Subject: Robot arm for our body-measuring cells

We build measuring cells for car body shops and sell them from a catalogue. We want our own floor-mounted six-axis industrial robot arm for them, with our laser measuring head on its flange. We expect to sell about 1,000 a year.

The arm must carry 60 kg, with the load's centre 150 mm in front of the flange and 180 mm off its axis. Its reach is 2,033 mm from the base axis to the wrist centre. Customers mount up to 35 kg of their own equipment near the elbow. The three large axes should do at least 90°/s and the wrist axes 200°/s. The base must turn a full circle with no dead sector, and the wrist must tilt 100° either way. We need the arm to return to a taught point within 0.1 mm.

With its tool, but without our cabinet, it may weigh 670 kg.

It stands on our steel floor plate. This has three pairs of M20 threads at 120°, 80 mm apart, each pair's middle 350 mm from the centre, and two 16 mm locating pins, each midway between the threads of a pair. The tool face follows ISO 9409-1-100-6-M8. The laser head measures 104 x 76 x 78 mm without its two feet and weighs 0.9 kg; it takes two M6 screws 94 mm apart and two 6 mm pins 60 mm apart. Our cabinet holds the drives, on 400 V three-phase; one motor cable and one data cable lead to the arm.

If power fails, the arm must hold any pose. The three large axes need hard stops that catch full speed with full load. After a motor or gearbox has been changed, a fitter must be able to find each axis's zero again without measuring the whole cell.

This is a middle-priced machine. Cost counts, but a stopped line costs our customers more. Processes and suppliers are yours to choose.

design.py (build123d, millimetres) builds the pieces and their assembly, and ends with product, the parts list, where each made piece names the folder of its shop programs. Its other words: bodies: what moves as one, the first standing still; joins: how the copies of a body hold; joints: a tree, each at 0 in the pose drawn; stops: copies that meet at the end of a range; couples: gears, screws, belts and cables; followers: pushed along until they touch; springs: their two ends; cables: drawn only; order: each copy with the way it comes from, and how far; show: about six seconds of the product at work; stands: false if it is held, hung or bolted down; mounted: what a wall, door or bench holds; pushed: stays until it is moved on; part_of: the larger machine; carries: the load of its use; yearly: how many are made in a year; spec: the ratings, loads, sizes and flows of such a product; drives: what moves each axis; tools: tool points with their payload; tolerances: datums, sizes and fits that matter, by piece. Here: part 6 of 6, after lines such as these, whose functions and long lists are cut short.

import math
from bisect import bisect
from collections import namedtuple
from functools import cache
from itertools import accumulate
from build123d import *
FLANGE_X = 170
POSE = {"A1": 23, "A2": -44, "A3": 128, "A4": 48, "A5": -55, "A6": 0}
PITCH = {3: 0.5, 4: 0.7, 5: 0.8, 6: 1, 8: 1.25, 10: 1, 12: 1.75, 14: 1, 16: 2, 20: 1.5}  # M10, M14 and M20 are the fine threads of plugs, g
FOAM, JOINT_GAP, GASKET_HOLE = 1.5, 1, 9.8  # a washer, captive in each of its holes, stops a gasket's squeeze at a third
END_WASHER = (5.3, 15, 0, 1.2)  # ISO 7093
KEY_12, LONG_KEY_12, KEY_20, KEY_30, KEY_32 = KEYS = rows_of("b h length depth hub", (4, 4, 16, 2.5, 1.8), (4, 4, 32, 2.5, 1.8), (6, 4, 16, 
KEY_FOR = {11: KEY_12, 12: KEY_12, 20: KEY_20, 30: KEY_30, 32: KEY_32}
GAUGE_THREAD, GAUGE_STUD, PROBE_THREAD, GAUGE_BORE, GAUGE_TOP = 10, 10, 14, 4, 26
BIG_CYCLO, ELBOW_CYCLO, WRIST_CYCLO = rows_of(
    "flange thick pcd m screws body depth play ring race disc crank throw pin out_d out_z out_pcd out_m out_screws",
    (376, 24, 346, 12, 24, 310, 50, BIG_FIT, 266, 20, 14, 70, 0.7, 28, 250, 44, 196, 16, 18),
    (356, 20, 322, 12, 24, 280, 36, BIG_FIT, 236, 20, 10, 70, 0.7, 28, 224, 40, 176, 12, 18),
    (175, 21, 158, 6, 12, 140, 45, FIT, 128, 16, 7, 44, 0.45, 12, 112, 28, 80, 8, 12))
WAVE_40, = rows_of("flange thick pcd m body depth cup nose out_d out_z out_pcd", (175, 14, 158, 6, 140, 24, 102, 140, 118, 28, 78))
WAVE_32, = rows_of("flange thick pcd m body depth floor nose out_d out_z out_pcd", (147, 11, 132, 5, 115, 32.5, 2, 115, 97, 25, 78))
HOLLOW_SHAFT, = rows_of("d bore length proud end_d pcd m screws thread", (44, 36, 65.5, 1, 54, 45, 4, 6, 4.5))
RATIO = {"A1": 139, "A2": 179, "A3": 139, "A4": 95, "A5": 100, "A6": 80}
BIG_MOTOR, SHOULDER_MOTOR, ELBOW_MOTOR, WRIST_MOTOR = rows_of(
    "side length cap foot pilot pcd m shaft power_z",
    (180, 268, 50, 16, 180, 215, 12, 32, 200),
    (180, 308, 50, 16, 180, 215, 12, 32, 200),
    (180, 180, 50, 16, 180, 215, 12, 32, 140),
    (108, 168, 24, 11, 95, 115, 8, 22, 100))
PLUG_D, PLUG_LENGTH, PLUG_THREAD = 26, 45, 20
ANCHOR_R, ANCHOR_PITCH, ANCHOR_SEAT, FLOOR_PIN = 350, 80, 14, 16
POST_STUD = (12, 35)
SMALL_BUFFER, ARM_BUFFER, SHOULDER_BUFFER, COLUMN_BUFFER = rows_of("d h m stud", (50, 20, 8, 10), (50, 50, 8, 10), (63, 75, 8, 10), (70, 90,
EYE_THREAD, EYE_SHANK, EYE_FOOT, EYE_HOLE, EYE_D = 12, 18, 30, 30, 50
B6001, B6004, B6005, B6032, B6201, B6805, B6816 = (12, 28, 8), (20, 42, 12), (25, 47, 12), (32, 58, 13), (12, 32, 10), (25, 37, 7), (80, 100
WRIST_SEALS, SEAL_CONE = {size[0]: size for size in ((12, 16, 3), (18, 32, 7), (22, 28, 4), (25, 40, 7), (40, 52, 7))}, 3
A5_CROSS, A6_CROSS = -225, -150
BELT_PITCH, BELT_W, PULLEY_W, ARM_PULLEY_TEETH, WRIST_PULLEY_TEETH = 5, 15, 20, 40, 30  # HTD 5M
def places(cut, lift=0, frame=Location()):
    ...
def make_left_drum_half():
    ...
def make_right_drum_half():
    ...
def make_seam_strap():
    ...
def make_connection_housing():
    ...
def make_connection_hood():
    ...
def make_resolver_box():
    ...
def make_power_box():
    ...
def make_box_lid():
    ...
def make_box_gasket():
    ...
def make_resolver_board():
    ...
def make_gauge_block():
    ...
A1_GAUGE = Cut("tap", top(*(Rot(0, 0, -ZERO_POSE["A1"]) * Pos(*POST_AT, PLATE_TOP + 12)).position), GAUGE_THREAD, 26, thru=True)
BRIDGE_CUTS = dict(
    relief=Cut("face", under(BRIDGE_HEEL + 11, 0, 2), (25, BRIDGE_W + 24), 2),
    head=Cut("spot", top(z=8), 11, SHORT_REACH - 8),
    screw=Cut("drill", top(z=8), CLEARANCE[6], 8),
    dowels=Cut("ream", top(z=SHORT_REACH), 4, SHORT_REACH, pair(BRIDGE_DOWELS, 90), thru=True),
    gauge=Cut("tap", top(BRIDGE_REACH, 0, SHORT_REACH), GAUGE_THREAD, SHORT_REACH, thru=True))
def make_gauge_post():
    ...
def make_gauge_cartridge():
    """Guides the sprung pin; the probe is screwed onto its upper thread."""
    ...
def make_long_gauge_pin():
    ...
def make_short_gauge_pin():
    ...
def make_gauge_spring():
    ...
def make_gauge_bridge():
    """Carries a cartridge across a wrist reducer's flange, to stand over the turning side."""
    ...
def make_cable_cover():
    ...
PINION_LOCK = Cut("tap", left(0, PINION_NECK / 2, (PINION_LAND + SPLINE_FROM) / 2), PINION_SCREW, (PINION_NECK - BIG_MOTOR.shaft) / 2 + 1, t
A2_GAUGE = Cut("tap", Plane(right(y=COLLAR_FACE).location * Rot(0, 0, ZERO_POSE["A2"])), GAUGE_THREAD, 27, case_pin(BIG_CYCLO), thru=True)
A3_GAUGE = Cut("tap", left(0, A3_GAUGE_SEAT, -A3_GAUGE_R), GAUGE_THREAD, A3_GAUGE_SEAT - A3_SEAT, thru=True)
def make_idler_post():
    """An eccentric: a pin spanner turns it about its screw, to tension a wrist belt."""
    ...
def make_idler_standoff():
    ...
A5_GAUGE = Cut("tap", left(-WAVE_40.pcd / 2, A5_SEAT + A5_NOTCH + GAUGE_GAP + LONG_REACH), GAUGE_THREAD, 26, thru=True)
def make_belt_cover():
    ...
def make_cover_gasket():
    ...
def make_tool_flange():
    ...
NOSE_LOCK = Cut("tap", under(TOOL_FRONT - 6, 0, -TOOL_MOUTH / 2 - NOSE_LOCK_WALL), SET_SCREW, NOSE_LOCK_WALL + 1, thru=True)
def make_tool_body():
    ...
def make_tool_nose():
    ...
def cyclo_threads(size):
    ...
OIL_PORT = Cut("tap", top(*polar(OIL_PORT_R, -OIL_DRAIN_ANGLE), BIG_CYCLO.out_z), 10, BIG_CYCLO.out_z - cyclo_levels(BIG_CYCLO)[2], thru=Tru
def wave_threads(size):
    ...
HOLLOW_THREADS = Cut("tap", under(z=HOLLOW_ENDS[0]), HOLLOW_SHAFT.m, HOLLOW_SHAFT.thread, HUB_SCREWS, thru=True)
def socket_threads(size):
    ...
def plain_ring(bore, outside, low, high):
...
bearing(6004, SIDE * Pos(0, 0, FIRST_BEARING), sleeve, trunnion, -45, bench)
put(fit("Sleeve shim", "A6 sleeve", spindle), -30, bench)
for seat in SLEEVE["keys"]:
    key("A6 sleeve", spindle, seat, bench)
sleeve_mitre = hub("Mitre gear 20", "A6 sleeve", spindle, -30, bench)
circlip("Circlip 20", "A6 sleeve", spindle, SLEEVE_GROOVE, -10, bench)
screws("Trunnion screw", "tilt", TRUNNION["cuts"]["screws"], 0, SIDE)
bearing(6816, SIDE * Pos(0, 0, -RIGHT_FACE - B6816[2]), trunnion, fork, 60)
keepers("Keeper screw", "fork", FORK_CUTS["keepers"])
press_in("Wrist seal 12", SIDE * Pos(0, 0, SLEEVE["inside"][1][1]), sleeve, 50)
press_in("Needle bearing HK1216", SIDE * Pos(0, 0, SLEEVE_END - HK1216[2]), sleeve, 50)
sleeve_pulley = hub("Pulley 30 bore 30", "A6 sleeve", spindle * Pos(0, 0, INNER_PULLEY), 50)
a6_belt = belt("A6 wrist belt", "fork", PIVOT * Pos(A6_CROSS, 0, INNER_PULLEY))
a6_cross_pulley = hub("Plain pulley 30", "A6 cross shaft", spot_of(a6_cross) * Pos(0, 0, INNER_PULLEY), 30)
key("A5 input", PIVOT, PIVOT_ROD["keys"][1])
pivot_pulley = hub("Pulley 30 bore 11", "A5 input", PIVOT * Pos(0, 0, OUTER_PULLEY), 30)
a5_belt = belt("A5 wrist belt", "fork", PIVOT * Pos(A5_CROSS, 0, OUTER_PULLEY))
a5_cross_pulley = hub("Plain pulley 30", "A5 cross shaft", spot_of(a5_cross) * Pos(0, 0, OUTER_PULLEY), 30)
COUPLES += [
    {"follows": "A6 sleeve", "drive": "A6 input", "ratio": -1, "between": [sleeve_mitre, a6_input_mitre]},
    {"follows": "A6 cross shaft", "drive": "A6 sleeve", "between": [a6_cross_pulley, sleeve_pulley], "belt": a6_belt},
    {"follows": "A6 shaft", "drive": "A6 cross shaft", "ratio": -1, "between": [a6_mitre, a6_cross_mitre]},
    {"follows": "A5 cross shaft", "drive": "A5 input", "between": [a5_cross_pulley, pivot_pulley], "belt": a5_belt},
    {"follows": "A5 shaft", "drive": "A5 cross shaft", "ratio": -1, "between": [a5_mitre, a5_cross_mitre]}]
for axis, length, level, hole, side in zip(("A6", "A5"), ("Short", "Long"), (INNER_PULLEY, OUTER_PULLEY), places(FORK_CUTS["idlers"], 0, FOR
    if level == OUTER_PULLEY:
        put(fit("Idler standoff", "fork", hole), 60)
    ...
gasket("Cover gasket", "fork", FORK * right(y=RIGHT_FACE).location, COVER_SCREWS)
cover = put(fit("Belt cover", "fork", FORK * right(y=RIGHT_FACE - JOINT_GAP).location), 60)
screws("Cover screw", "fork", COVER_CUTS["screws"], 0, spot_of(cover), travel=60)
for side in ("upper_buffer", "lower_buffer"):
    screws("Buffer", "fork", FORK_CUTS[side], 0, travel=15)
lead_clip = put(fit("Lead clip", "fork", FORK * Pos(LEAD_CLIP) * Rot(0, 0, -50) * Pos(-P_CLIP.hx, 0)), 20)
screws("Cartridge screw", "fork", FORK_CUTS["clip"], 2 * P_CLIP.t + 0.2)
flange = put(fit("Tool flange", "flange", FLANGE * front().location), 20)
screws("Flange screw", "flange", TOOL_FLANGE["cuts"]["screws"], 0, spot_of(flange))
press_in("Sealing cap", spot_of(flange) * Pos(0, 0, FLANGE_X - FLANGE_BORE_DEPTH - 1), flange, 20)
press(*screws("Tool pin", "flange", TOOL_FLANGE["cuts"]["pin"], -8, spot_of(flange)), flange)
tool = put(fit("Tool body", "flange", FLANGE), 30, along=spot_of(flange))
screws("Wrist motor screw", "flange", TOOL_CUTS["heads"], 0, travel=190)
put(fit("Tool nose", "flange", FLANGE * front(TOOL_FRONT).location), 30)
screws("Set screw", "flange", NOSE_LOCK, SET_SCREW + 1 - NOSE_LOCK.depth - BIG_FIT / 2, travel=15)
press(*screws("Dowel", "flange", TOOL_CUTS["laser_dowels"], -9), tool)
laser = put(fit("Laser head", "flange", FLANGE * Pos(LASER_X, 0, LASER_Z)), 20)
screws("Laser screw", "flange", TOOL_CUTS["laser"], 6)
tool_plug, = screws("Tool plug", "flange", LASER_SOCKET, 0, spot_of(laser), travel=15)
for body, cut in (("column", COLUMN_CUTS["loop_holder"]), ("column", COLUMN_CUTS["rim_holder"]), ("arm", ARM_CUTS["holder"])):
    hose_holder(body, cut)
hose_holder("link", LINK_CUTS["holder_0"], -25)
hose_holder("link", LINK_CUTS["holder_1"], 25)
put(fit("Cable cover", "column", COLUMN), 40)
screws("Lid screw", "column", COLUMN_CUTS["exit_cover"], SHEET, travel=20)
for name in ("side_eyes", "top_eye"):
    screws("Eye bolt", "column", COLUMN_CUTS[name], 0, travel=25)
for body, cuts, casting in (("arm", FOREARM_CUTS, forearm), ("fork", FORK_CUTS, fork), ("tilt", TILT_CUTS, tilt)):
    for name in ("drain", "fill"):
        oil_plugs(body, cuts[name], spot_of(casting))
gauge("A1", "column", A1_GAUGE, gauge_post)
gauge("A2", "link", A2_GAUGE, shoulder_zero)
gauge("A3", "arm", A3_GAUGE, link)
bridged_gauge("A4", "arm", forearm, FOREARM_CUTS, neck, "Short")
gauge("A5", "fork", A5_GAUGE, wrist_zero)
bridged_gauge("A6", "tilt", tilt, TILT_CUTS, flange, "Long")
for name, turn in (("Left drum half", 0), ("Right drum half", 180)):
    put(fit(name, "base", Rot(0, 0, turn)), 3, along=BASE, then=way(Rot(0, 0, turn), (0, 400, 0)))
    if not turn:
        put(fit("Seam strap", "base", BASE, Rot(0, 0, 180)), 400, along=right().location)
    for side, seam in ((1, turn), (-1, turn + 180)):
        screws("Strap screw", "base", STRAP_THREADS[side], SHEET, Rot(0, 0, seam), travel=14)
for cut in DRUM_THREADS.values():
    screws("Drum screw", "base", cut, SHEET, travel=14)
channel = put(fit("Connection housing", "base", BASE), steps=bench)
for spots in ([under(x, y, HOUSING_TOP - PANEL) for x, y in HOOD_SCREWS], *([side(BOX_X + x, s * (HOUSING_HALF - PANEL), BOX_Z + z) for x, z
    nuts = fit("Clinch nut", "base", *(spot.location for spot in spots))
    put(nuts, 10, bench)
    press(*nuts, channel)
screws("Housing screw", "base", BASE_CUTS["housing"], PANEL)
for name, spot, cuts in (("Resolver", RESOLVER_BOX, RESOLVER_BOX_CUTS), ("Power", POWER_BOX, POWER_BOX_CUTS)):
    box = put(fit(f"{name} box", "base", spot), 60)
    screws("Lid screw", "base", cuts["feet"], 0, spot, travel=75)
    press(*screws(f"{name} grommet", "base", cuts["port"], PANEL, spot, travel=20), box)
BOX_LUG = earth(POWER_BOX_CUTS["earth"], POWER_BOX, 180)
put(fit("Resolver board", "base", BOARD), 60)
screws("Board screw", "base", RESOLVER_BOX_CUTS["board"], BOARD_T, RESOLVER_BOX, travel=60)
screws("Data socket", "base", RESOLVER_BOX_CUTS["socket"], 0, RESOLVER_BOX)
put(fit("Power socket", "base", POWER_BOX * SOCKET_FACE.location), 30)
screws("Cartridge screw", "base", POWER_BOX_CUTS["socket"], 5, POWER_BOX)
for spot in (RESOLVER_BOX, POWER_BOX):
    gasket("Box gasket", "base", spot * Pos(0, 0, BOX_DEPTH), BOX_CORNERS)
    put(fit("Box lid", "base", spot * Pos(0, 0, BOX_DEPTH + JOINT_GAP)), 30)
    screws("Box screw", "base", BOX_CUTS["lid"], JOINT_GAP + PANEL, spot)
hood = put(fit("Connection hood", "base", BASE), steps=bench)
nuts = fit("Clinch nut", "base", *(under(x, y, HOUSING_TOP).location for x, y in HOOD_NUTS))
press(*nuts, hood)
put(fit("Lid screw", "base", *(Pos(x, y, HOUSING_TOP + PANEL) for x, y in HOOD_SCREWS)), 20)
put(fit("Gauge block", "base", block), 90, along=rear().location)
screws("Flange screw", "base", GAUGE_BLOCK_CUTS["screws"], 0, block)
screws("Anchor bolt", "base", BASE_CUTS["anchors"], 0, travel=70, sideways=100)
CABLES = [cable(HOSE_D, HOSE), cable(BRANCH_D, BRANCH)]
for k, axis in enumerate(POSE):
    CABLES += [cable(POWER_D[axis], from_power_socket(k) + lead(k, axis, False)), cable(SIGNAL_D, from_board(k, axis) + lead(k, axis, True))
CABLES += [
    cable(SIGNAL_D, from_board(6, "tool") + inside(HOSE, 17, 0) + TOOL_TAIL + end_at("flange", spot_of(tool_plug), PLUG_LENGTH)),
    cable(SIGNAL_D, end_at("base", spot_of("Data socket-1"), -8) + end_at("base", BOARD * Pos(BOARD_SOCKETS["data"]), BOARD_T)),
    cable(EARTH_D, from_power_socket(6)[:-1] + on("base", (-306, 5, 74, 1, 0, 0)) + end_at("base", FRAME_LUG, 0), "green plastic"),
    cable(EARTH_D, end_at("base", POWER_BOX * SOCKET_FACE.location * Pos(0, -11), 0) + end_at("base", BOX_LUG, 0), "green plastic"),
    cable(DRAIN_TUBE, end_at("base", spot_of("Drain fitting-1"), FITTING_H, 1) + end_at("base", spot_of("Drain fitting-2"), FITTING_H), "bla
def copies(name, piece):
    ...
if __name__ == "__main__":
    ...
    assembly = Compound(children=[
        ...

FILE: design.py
        *copies("Pulley 30 bore 30", make_pulley(*PULLEYS["Pulley 30 bore 30"])),  # Pulley 30 bore 30
        *copies("Pulley 30 bore 11", make_pulley(*PULLEYS["Pulley 30 bore 11"])),  # Pulley 30 bore 11
        *copies("Plain pulley 30", make_pulley(*PULLEYS["Plain pulley 30"])),  # Plain pulley 30
        *copies("A6 wrist belt", make_belt(WRIST_PULLEY_TEETH, -A6_CROSS)),  # A6 wrist belt
        *copies("A5 wrist belt", make_belt(WRIST_PULLEY_TEETH, -A5_CROSS)),  # A5 wrist belt
        *copies("Idler post", make_idler_post()),  # Idler post
        *copies("Short idler screw", make_cap_screw(6, 30)),  # Short idler screw
        *copies("Idler standoff", make_idler_standoff()),  # Idler standoff
        *copies("Long idler screw", make_cap_screw(6, 50)),  # Long idler screw
        *copies("Cover gasket", make_cover_gasket()),  # Cover gasket
        *copies("Stop washer", plain_ring(5.3, 10, 0, JOINT_GAP)),  # Stop washer
        *copies("Belt cover", make_belt_cover()),  # Belt cover
        *copies("Cover screw", make_cap_screw(5, 50)),  # Cover screw
        *copies("Lead clip", make_lead_clip()),  # Lead clip
        *copies("Tool flange", make_tool_flange()),  # Tool flange
        *copies("Tool pin", make_dowel(8, 16)),  # Tool pin
        *copies("Tool body", make_tool_body()),  # Tool body
        *copies("Tool nose", make_tool_nose()),  # Tool nose
        *copies("Laser head", make_laser_head()),  # Laser head
        *copies("Laser screw", make_cap_screw(6, 16)),  # Laser screw
        *copies("Tool plug", make_plug()),  # Tool plug
        *copies("Cable cover", make_cable_cover()),  # Cable cover
        *copies("Lid screw", make_button_screw(5, 10)),  # Lid screw
        *copies("Eye bolt", make_eye_bolt()),  # Eye bolt
        *copies("Gauge cartridge", make_gauge_cartridge()),  # Gauge cartridge
        *copies("Long gauge pin", make_long_gauge_pin()),  # Long gauge pin
        *copies("Short gauge pin", make_short_gauge_pin()),  # Short gauge pin
        *copies("Gauge spring", make_gauge_spring()),  # Gauge spring
        *copies("Gauge clip", make_gauge_clip()),  # Gauge clip
        *copies("Gauge bridge", make_gauge_bridge()),  # Gauge bridge
        *copies("Bridge dowel", make_dowel(4, 16)),  # Bridge dowel
        *copies("Bridge screw", make_cap_screw(6, 16)),  # Bridge screw
        *copies("Left drum half", make_left_drum_half()),  # Left drum half
        *copies("Seam strap", make_seam_strap()),  # Seam strap
        *copies("Strap screw", make_button_screw(6, 8)),  # Strap screw
        *copies("Right drum half", make_right_drum_half()),  # Right drum half
        *copies("Drum screw", make_button_screw(6, 12)),  # Drum screw
        *copies("Connection housing", make_connection_housing()),  # Connection housing
        *copies("Clinch nut", make_clinch_nut()),  # Clinch nut
        *copies("Housing screw", make_cap_screw(8, 16)),  # Housing screw
        *copies("Resolver box", make_resolver_box()),  # Resolver box
        *copies("Resolver grommet", make_grommet(SIGNAL_WAYS)),  # Resolver grommet
        *copies("Power box", make_power_box()),  # Power box
        *copies("Power grommet", make_grommet(POWER_WAYS)),  # Power grommet
        *copies("Resolver board", make_resolver_board()),  # Resolver board
        *copies("Board screw", make_cap_screw(3, 8)),  # Board screw
        *copies("Data socket", make_plug()),  # Data socket
        *copies("Power socket", make_power_socket()),  # Power socket
        *copies("Box gasket", make_box_gasket()),  # Box gasket
        *copies("Box lid", make_box_lid()),  # Box lid
        *copies("Box screw", make_button_screw(5, 12)),  # Box screw
        *copies("Connection hood", make_connection_hood()),  # Connection hood
        *copies("Gauge block", make_gauge_block()),  # Gauge block
        *copies("Gauge post", make_gauge_post()),  # Gauge post
        *copies("Post stud", make_post_stud()),  # Post stud
        *copies("End washer", plain_ring(*END_WASHER)),  # End washer
        *copies("End screw", make_button_screw(5, 12)),  # End screw
        *copies("Anchor bolt", make_anchor_bolt()),  # Anchor bolt
    ])


# ================================================================ Product
ORANGE, BLACK = "#e8772a paint", "black paint"


def made(name, material, finish, *cuts, male=()):
    return {name: {"folder": name.lower().replace(" ", "_"), "material": material, "finish": finish, "threads": [*threads(*cuts), *male]}}


def threads(*cuts):
    return [{"male": False, "d": cut.d, "pitch": PITCH[cut.d], "from": point(spot), "to": point(spot, 0, 0, -cut.depth)} for cut in cuts for spot in places(cut)]


def shank(m, length, start=0):
    return [{"male": True, "d": m, "pitch": PITCH[m], "from": [0, 0, -start], "to": [0, 0, -length]}]


def unit(name, material, finish, grams, tapped=()):
    return {"bought": name, "material": material, "finish": finish, "grams": grams} | ({"threads": tapped} if tapped else {})


# The A356 castings of column, link, arm and wrist are machined in the T6 temper; that heat treatment is contracted out and is no step of their routes
PIECES = {
    **made("Base frame", "ductile iron", ORANGE),
    **made("Left drum half", "steel DC01", BLACK),
    **made("Right drum half", "steel DC01", BLACK),
    **made("Seam strap", "mild steel S235", BLACK),
    **made("Connection housing", "structural steel S355", BLACK),
    **made("Connection hood", "structural steel S355", BLACK),
    **made("Resolver box", "aluminium A356", BLACK),
    **made("Power box", "aluminium A356", BLACK),
    **made("Box lid", "structural steel S355", BLACK),
    **made("Box gasket", "foam", "black rubber"),
    **made("Resolver board", "FR4", "green plastic"),
    **made("Gauge block", "aluminium 6061-T6", BLACK),
    **made("Gauge post", "free-cutting steel 11SMnPb30", "blackened steel"),
    **made("Gauge cartridge", "stainless steel 303", "bright steel", male=shank(GAUGE_THREAD, GAUGE_STUD, 3.15)),
    **{name: entry for pin in ("Long gauge pin", "Short gauge pin", "Shoulder zero pin", "Wrist zero pin") for name, entry in made(pin, "stainless steel 420", "bright steel").items()},
    **made("Gauge spring", "stainless steel 304", "bright steel"),
    **made("Gauge bridge", "aluminium 6061-T6", ORANGE, BRIDGE_CUTS["gauge"]),
    **made("Drag ring", "wear steel 450 HB", "bright steel"),
    **made("Stop dog", "structural steel S355", "blackened steel"),
    **made("Column", "aluminium A356", ORANGE, A1_GAUGE),
    **made("Cable cover", "stainless steel 304", "bright steel"),
    **made("Motor flange", "ductile iron", "bright steel"),
    **made("Elbow motor flange", "ductile iron", "bright steel"),
    **made("Input pinion", "case-hardening steel 16MnCr5", "bright steel", PINION_LOCK),
    **made("Shoulder stop", "steel C45", ORANGE),
    **made("Link", "aluminium A356", ORANGE, A2_GAUGE),
    **made("Arm housing", "aluminium A356", ORANGE, A3_GAUGE),
    **made("Motor plate", "aluminium 6061-T6", ORANGE),
    **made("Motor nut", "structural steel S355", "blackened steel"),
    **made("Elbow stop", "steel C45", ORANGE),
    **made("Forearm tube", "aluminium A356", ORANGE),
    **{name: entry for shaft in ("A4 drive tube", "Rear journal", "Front journal", "A5 drive tube", "Tail journal", "Nose journal", "Short cross shaft", "Long cross shaft", "A4 pulley shaft", "A5 pulley shaft", "Pivot sleeve",
                                "Mitre spacer", "Pivot spacer", "Input hub", "Nose spacer", "Centring sleeve", "Idler post", "Idler standoff")
       for name, entry in made(shaft, "steel C45", "bright steel").items()},
    **made("Bearing cartridge", "aluminium 7075-T6", "aluminium"),
    **made("Long cartridge", "aluminium 7075-T6", "aluminium"),
    **made("A6 drive shaft", "hardened shaft steel", "bright steel"),
    **made("Pivot shaft", "hardened shaft steel", "bright steel"),
    **made("Trunnion", "aluminium 7075-T6", "aluminium"),
    **made("Wrist neck", "aluminium 6061-T6", ORANGE),
    **made("Fork", "aluminium A356", ORANGE, A5_GAUGE),
    **made("Belt cover", "aluminium A356", ORANGE),
    **made("Cover gasket", "foam", "black rubber"),
    **made("Tilting body", "aluminium A356", ORANGE),
    **made("Tool flange", "alloy steel 42CrMo4", "blackened steel"),
    **made("Tool body", "aluminium A356", ORANGE, NOSE_LOCK),
    **made("Tool nose", "aluminium 6061-T6", "dark grey paint"),
    **made("Input cartridge", "aluminium 7075-T6", "aluminium"),
    **made("A6 input shaft", "steel C45", "bright steel"),
}
for axis, size, torque, grams in (("A1", BIG_CYCLO, 3700, (22000, 17000, 1400, 4000, 1500)), ("A2", BIG_CYCLO, 3700, (22000, 17000, 1400, 4000, 1500)),
                                  ("A3", ELBOW_CYCLO, 2200, (15800, 10600, 1100, 2000, 1300)), ("A4", WRIST_CYCLO, 345, (3100, 2350, 480, 280, 450))):
    bearings = "hollow keyed crank 32 and two taper roller main bearings for 1600 N m of tilt" if size is WRIST_CYCLO else "main bearings"
    name = f"cycloidal reducer {size.body}, {RATIO[axis]} to 1, {torque} N m, sealed, with {bearings}"
    tapped = cyclo_threads(size)
    PIECES |= {
        f"{axis} reducer case": unit(name, "alloy steel", ORANGE, grams[0], () if size is WRIST_CYCLO else threads(tapped["case"])),
        f"{axis} reducer carrier": unit(name, "alloy steel", ORANGE, grams[1], threads(tapped["carrier"])),
        **{f"{axis} reducer {part}": unit(name, "bearing steel", "bright steel", g) for part, g in zip(("crank", "disc", "main bearing"), grams[2:])}}
PIECES["A1 reducer carrier"]["threads"] += threads(OIL_PORT)
for axis, size, kind, torque, tilting, bore, grams in (("A5", WAVE_40, "strain wave reducer unit 40", 345, 450, "keyed bore 12", (3000, 1650, 680)),
                                                       ("A6", WAVE_32, "strain wave reducer, hollow unit 32", 153, 580, f"bore {HOLLOW_SHAFT.bore}", (3060, 900, 400))):
    name = f"{kind}, high-torque series, {RATIO[axis]} to 1, {torque} N m, crossed roller output for {tilting} N m of tilt, {bore}"
    PIECES |= {
        f"{axis} reducer housing": unit(name, "alloy steel", ORANGE, grams[0]),
        f"{axis} reducer output": unit(name, "bearing steel", "bright steel", grams[1], threads(wave_threads(size))),
        f"{axis} wave generator": unit(name, "alloy steel", "bright steel", grams[2])}
PIECES["A6 wave generator"]["threads"] = threads(HOLLOW_THREADS)
for kind, size, rating, grams in (("Main", BIG_MOTOR, "6.3 kW, 20 N m, 3100 rpm, 13 A, brake 55 N m", (7000, 11000, 2800, 200, 6000)),
                                  ("Shoulder", SHOULDER_MOTOR, "7.8 kW, 24 N m, 3100 rpm, 16 A, brake 55 N m", (7800, 13000, 2800, 200, 7000)),
                                  ("Elbow", ELBOW_MOTOR, "4 kW, 13 N m, 3000 rpm, 8 A, brake 25 N m", (5300, 7000, 1900, 200, 4100)),
                                  ("Wrist", WRIST_MOTOR, "1.8 kW, 4 N m, 4400 rpm, 4 A, hollow shaft, brake 9 N m", (1800, 2100, 600, 150, 1350))):
    name = f"AC servomotor {size.side}, 400 V, {rating} released by 24 V, with resolver and thermistor"
    PIECES |= {
        f"{kind} motor housing": unit(name, "aluminium", "#2b2b2d paint", grams[0], threads(*socket_threads(size))),
        **{f"{kind} motor {part}": unit(name, "steel", finish, g) for part, finish, g in zip(("stator", "brake", "resolver", "rotor"), ("copper", "blackened steel", "brass", "bright steel"), grams[1:])}}
PIECES["Wrist motor rotor"]["threads"] = threads(ROTOR_LOCK)
for side, share in (("inner", 0.35), ("outer", 0.65)):
    for number, size, grams in ((6001, B6001, 22), (6004, B6004, 69), ("60/32", B6032, 125), (6005, B6005, 80), (6201, B6201, 37), (6805, B6805, 22), (6816, B6816, 150)):
        PIECES[f"Bearing {number} {side} ring"] = unit(f"deep groove ball bearing {number}-2RS C3, {size[0]} x {size[1]} x {size[2]}", "bearing steel", "bright steel", round(grams * share))
for (name, (teeth, bore, flanges)), grams in zip(PULLEYS.items(), (130, 140, 145, 50, 80, 76)):
    form = "flanged, with hub and bearing seat" if bore == B6032[0] else "flanged" if flanges else "without flanges"
    PIECES[name] = unit(f"timing pulley HTD 5M, {teeth} teeth, 15 mm belt, {form}, bore {bore}, keyway {KEY_FOR[bore].b}", "aluminium 6061", "aluminium", grams)
for b, h, length, _, _ in KEYS:
    PIECES[f"Parallel key {b} x {length}"] = unit(f"parallel key DIN6885{'-3' * (b > h)} A {b} x {h} x {length}, steel C45", "steel C45", "bright steel", round(0.0073 * b * h * length, 1))
for (d, outside, w), grams in zip(WRIST_SEALS.values(), (1, 8, 2, 11, 13)):
    PIECES[f"Wrist seal {d}"] = unit(f"rotary shaft seal {d} x {outside} x {w}, fkm", "rubber", "black rubber", grams)
for name, length in (("Arm belt", 450), ("A6 wrist belt", 450), ("A5 wrist belt", 600)):
    PIECES[name] = unit(f"timing belt round-tooth 5 mm, 15 wide, endless, {length} long, {length // BELT_PITCH} teeth", "rubber", "black rubber", length // 20) | {"flexible": True}
for name, size in (("Case screw", "M12x45"), ("Shoulder screw", "M16x55"), ("Stop screw", "M16x60"), ("Elbow screw", "M12x65")):
    PIECES[name] = {"bought": f"ISO4762 {size}", "finish": ORANGE}
for name, size in (("Pedestal screw", "M16x55"), ("Dog screw", "M12x90"), ("Ring screw", "M6x12"), ("Bridge screw", "M6x16"), ("Motor flange screw", "M8x40"), ("Motor screw", "M12x35"), ("Forearm screw", "M8x30"),
                   ("Wrist screw", "M6x25"), ("Wrist motor screw", "M8x25"), ("Cartridge screw", "M4x12"), ("Cheek screw", "M6x30"), ("Flange screw", "M5x20"), ("Trunnion screw", "M5x30"),
                   ("Cover screw", "M5x50"), ("Laser screw", "M6x16"), ("Holder screw", "M6x25"), ("Housing screw", "M8x16"), ("Board screw", "M3x8")):
    PIECES[name] = {"bought": f"ISO4762 {size}"}
PIECES |= {
    "Anchor bolt": unit("floor anchor bolt M20, 8.8, with captive washer", "steel", "zinc steel", 135, [shank(20, ANCHOR_SEAT)[0] | {"pitch": 2.5}]) | {"hosted": True},
    "Lid screw": {"bought": "ISO7380 M5x10"},
    "Earth screw": {"bought": "ISO7380 M5x10", "finish": "zinc steel"},
    "Box screw": {"bought": "ISO7380 M5x12"},
    "Keeper screw": {"bought": "ISO7380 M6x12"},
    "Hub screw": {"bought": "ISO7380 M4x8"},
    "Short idler screw": {"bought": "ISO4762 M6x30"},
    "Long idler screw": {"bought": "ISO4762 M6x50"},
    "Strap screw": {"bought": "ISO7380 M6x8", "finish": "blackened steel"},
    "Drum screw": {"bought": "ISO7380 M6x12", "finish": "blackened steel"},
    "Set screw": {"bought": "ISO4026 M4x4"},
    "Pinion screw": {"bought": "ISO4026 M6x6"},
    "Stop washer": {"bought": "ISO7089 M5"},
    "Large washer": unit("large or penny washer ISO7093 M6, 18 x 1.6, zinc steel", "zinc steel", "zinc steel", 2.8),
    "Circlip 32": unit("shaft circlip DIN 471 32 x 1.5, groove 30.3 x 1.6", "spring steel", "blackened steel", 3.5) | {"flexible": True},
    "Circlip 20": unit("shaft circlip DIN 471 20 x 1.2, groove 19 x 1.3", "spring steel", "blackened steel", 1.3) | {"flexible": True},
    "Circlip 12": unit("shaft circlip DIN 471 12 x 1, groove 11.5 x 1.1", "spring steel", "blackened steel", 0.5) | {"flexible": True},
    "Bore circlip 32": unit("bore circlip DIN 472 32 x 1.2, groove 33.7 x 1.3", "spring steel", "blackened steel", 2.3) | {"flexible": True},
    "Bore circlip 28": unit("bore circlip DIN 472 28 x 1.2, groove 29.4 x 1.3", "spring steel", "blackened steel", 1.8) | {"flexible": True},
    "Shaft collar": unit("shaft collar DIN 705 B 12, with cross hole 4", "steel", "blackened steel", 24),
    "Collar pin": unit("hardened dowel pin ISO 8734 4 x 20", "bearing steel", "bright steel", 2),
    "Needle bearing HK1210": unit("drawn cup needle bearing HK1210, 12 x 16 x 10", "bearing steel", "bright steel", 4.6),
    "Needle bearing HK1216": unit("drawn cup needle bearing HK1216-2RS, 12 x 18 x 16, sealed and greased", "bearing steel", "bright steel", 11),
    "Shoulder washer": {"bought": "ISO7089 M16", "finish": ORANGE},
    "Elbow washer": {"bought": "ISO7089 M12", "finish": ORANGE},
    "Gauge clip": {"bought": "DIN6799 3.2", "flexible": True},
    "Bridge dowel": {"bought": "ISO2338 4x16"},
    "Clocking pin": {"bought": "ISO2338 10x24"},
    "Shear pin": unit("hardened dowel pin ISO 8734 16 x 50", "bearing steel", "bright steel", 78),
    "Dog pin": unit("hardened dowel pin ISO 8734 16 x 70", "bearing steel", "bright steel", 110),
    "Output pin": unit("hardened dowel pin ISO 8735 8 x 40, with M5 pulling thread", "bearing steel", "bright steel", 14, threads(PULLING_THREAD)),
    "Clinch nut": {"bought": "CLINCH M5"},
    "End washer": unit("large or penny washer ISO7093 M5, 15 x 1.2, 300 HV, zinc steel", "zinc steel", "zinc steel", 1.5),
    "End screw": {"bought": "ISO7380 M5x12"},
    "Post stud": unit("stud bolt DIN 976 M12 x 35, 8.8", "steel", "zinc steel", 25, shank(*POST_STUD)),
    "Dowel": {"bought": "ISO2338 6x20"},
    "Tool pin": {"bought": "ISO2338 8x16"},
    "Mitre gear 12": unit("zerol mitre bevel gear of a matched pair, module 2, 25 teeth, hardened and ground, bore 12, keyway", "steel C45", "bright steel", 185),
    "Mitre gear 20": unit("zerol mitre bevel gear of a matched pair, module 2, 25 teeth, hardened and ground, bore 20, keyway", "steel C45", "bright steel", 150),
    "Shim ring": unit("shim ring 12 x 17 x 2", "spring steel", "bright steel", 1.8),
    "Sleeve shim": unit("shim ring 20 x 26 x 2", "spring steel", "bright steel", 3.4),
    "Shaft seal": unit("rotary shaft seal 60 x 80 x 8, type A, nbr", "rubber", "black rubber", 42),
    "Sealing cap": unit("sealing end cap 28 x 7, NBR on steel", "rubber", "black rubber", 6),
    "Pinion cap": unit("sealing end cap 40 x 7, NBR on steel", "rubber", "black rubber", 11),

    "Gear cap": unit("sealing end cap 50 x 10, NBR on steel", "rubber", ORANGE, 20),
    "Motor flange O-ring": {"bought": "ORING 270x2.5"},
    "Elbow motor flange O-ring": {"bought": "ORING 240x2.5"},
    "Sealing ring": unit("flat sealing ring DIN 7603 10 x 14 x 1, copper, for M10", "copper", "copper", 0.6),
    "Power grommet": unit("split multi-cable grommet for a 56 mm hole, 7 leads of 4 to 12", "rubber", "black rubber", 30),
    "Resolver grommet": unit("split multi-cable grommet for a 56 mm hole, 7 leads of 6", "rubber", "black rubber", 35),
    "Earth lug": unit("bare ring terminal 6 mm2, M5", "copper", "zinc steel", 2.2),
    "Lead clip": unit("nylon P-clip 6 mm, 10 wide, M4, black", "PA6", "black plastic", 0.65) | {"flexible": True},
    "Blanking plug": unit("blanking plug 40", "rubber", "dark grey plastic", 9),
    "Oil plug": unit("screw plug DIN908 M10x1, steel, hexagon socket 5", "mild steel S235", "zinc steel", 7, shank(10, 8)),
    "Drain plug": unit("taper screw plug DIN906 M10x1, steel, hexagon socket 5", "mild steel S235", "zinc steel", 4, shank(10, 8)),
    "Drain fitting": unit("push-in fitting M10x1 taper, 8 mm tube, straight, FKM seal for oil", "brass", "chrome", 16, shank(10, FITTING_STUD)),
    "Eye bolt": unit("swivel eye bolt M12, grade 10, 750 kg in any direction", "forged alloy steel", "zinc steel", 130, shank(EYE_THREAD, EYE_SHANK)),
    "Arm buffer": unit("stop buffer 50 x 50, polyurethane 95 Shore A on a steel plate with M8 stud, 800 J at 75 kN", "steel", "black rubber", 160, shank(ARM_BUFFER.m, ARM_BUFFER.stud)),
    # At full speed with the rated loads A1 brings 2240 J into its buffer, and A2, with the arm's fall, 1600 J
    "Shoulder buffer": unit("stop buffer 63 x 75, polyurethane 95 Shore A between steel plates, M8 stud, 1750 J at 110 kN", "steel", "black rubber", 450, shank(SHOULDER_BUFFER.m, SHOULDER_BUFFER.stud)),
    "Column buffer": unit("stop buffer 70 x 90, polyurethane 95 Shore A between steel plates, M12 stud, 2600 J at 135 kN", "steel", "black rubber", 640, shank(COLUMN_BUFFER.m, COLUMN_BUFFER.stud)),
    "Buffer": unit("stop buffer 50 x 20, polyurethane 95 Shore A on a steel plate with M8 stud, 320 J at 75 kN", "steel", "black rubber", 90, shank(SMALL_BUFFER.m, SMALL_BUFFER.stud)),
    "Power plug": unit("keyed motor power plug M23, 6 poles, 630 V 30 A continuous", "brass", "chrome", 95, shank(PLUG_THREAD, 8)),
    "Resolver plug": unit("keyed signal plug M23, 12 poles", "brass", "chrome", 85, shank(PLUG_THREAD, 8)),
    "Tool plug": unit("keyed signal plug M23, 12 poles, with cord grip", "brass", "chrome", 85, shank(PLUG_THREAD, 8)),
    "Data socket": unit("keyed data socket M23, 12 poles, M20 x 1.5 panel thread", "brass", "chrome", 85, shank(PLUG_THREAD, 8)),
    "Power socket": unit("modular motor connector, bulkhead housing size 24 B, 500 V, 9 contacts of 40 A, 18 of 16 A and earth", "aluminium", BLACK, 360),
    "Hose holder": unit("split holder for corrugated hose 52", "PA6", "black plastic", 65),
    "Laser head": unit("laser measuring head with camera, 24 V 8 W", "aluminium", BLACK, 900, threads(LASER_SOCKET)),
}
for name, thread in HUB_THREADS.items():
    PIECES[name]["threads"] = threads(thread)

DRIVES = [  # rated: the motor's torque through its gearing, less losses, or the reducer's rating if that is lower
    {"joint": "A1", "by": ["Main motor stator-1", "Main motor rotor-1"], "rated": 2300, "peak": 5700, "speed": 128},
    {"joint": "A2", "by": ["Shoulder motor stator-1", "Shoulder motor rotor-1"], "rated": 3650, "peak": 7400, "speed": 102},
    {"joint": "A3", "by": ["Elbow motor stator-1", "Elbow motor rotor-1"], "rated": 1500, "peak": 3700, "speed": 128},
    {"joint": "A4", "by": ["Wrist motor stator-1", "Wrist motor rotor-1"], "rated": 300, "peak": 568, "speed": 260},
    {"joint": "A5", "by": ["Wrist motor stator-2", "Wrist motor rotor-2"], "rated": 300, "peak": 568, "speed": 245, "with": "A4"},
    {"joint": "A6", "by": ["Wrist motor stator-3", "Wrist motor rotor-3"], "rated": 153, "peak": 304, "speed": 322, "with": "A4"},  # and with A5
]

product = {
    "name": "Six-axis industrial robot, 60 kg",
    "yearly": 1000,
    "pieces": PIECES,
    "bodies": BODIES,
    # Screws are class 12.9 (button heads 10.9). On the link's washers they are tightened to 100 kN (M16, 260 N m) and 60 kN (M12, 120 N m), and so are the shoulder stop's and the dog's; case screws to 45 kN (90 N m);
    # heads that bear on bare aluminium, to the torque of class 8.8. Screws, gauge post and cartridges go in with a locking and sealing compound,
    # and the wrist's gear rooms have sealant on their flanges; neither is listed as a join
    # The A4 and A5 reducers and all mitre gears run in oil, in three rooms with fill and drain plugs; the A6 reducer is packed with grease.
    "joins": JOINS,
    # The pin holes of each gauge bridge are reamed through into its casting at assembly, once its screw is tight
    "tolerances": {"together": [["Gauge bridge", "Forearm tube"], ["Gauge bridge", "Tilting body"]]},
    "joints": JOINTS,  # A1, A2, A3 and A5 meet their buffers just past their ranges
    "stops": STOPS,
    "springs": SPRINGS,
    "followers": [{"joint": "trailing stop", "between": [drag, dog], "pushed": True}],
    "couples": COUPLES,
    "drives": [drive | {"brake": True} for drive in DRIVES],
    "tools": [{"on": "Tool flange-1", "at": point(FLANGE, FLANGE_X + 150, 0, -180), "payload_kg": 60}],  # the rated load's centre
    "carries": [{"on": ["Arm housing-1"], "newtons": 345}],  # 35 kg of the user's equipment
    # Rails, all from the control cabinet, which holds the fuses, the six drives with their overload trips, and the two-channel stop circuit that cuts them and drops the brakes:
    #   400 V three-phase from each drive, at the power socket. On nine 40 A contacts: A1 13 A and A2 16 A, 32 A peak, 2.5 mm2; A3 8 A, 20 A peak, 1.5 mm2.
    #     On nine 16 A contacts: A4 to A6 4 A, 10 A peak, 0.75 mm2
    #   24 V 6 A for the six brakes, on six more 16 A contacts and two returns; each motor's power lead carries three phases, earth and its brake's pair to its power plug
    #   24 V 1.5 A at the data socket, to J1 of the resolver board: by F1 to the converter's 5 V and 3.3 V, by F2 to the tool. That lead has one pair for each of their serial lines
    # Earth: from the power socket to a lug in the power box, and to one on the base frame
    # Each motor's resolver and thermistor: its resolver plug, by a screened resolver lead to J2 (A1) ... J7 (A6) of the board
    # Laser head: 24 V and its own serial line, by the tool lead from J8 to the tool plug
    "cables": CABLES,  # the first two are corrugated hoses, the last is A1's oil drain, a polyamide tube; the ties and the harness's mass are left out
    "order": ORDER,  # the harness has no step: it is laid in before the holders, drum and lids are shut
    "show": [
        {"move": {"A2": -32, "A3": -30, "A4": -48, "A5": 70}, "seconds": 1.3},
        {"move": {"A1": -55, "A2": -12, "A3": -48, "A5": 105, "A6": 90}, "seconds": 1.3},
        {"move": {"A1": 25, "A4": -10, "A6": -90}, "seconds": 1.6},
        {"move": {"A1": 0, "A2": -50, "A3": -40, "A4": 60, "A5": 130, "A6": 180}, "seconds": 1.3},
        {"move": {axis: 0 for axis in POSE}, "seconds": 1.4},
    ],
    "stands": False,
    "mounted": ["Base frame-1"],
    "part_of": "robot cell with a steel floor plate",
    "spec": {"grams": 670000, "volts": 400, "mates": [["Tool flange-1", "PCD 100"]]},
}
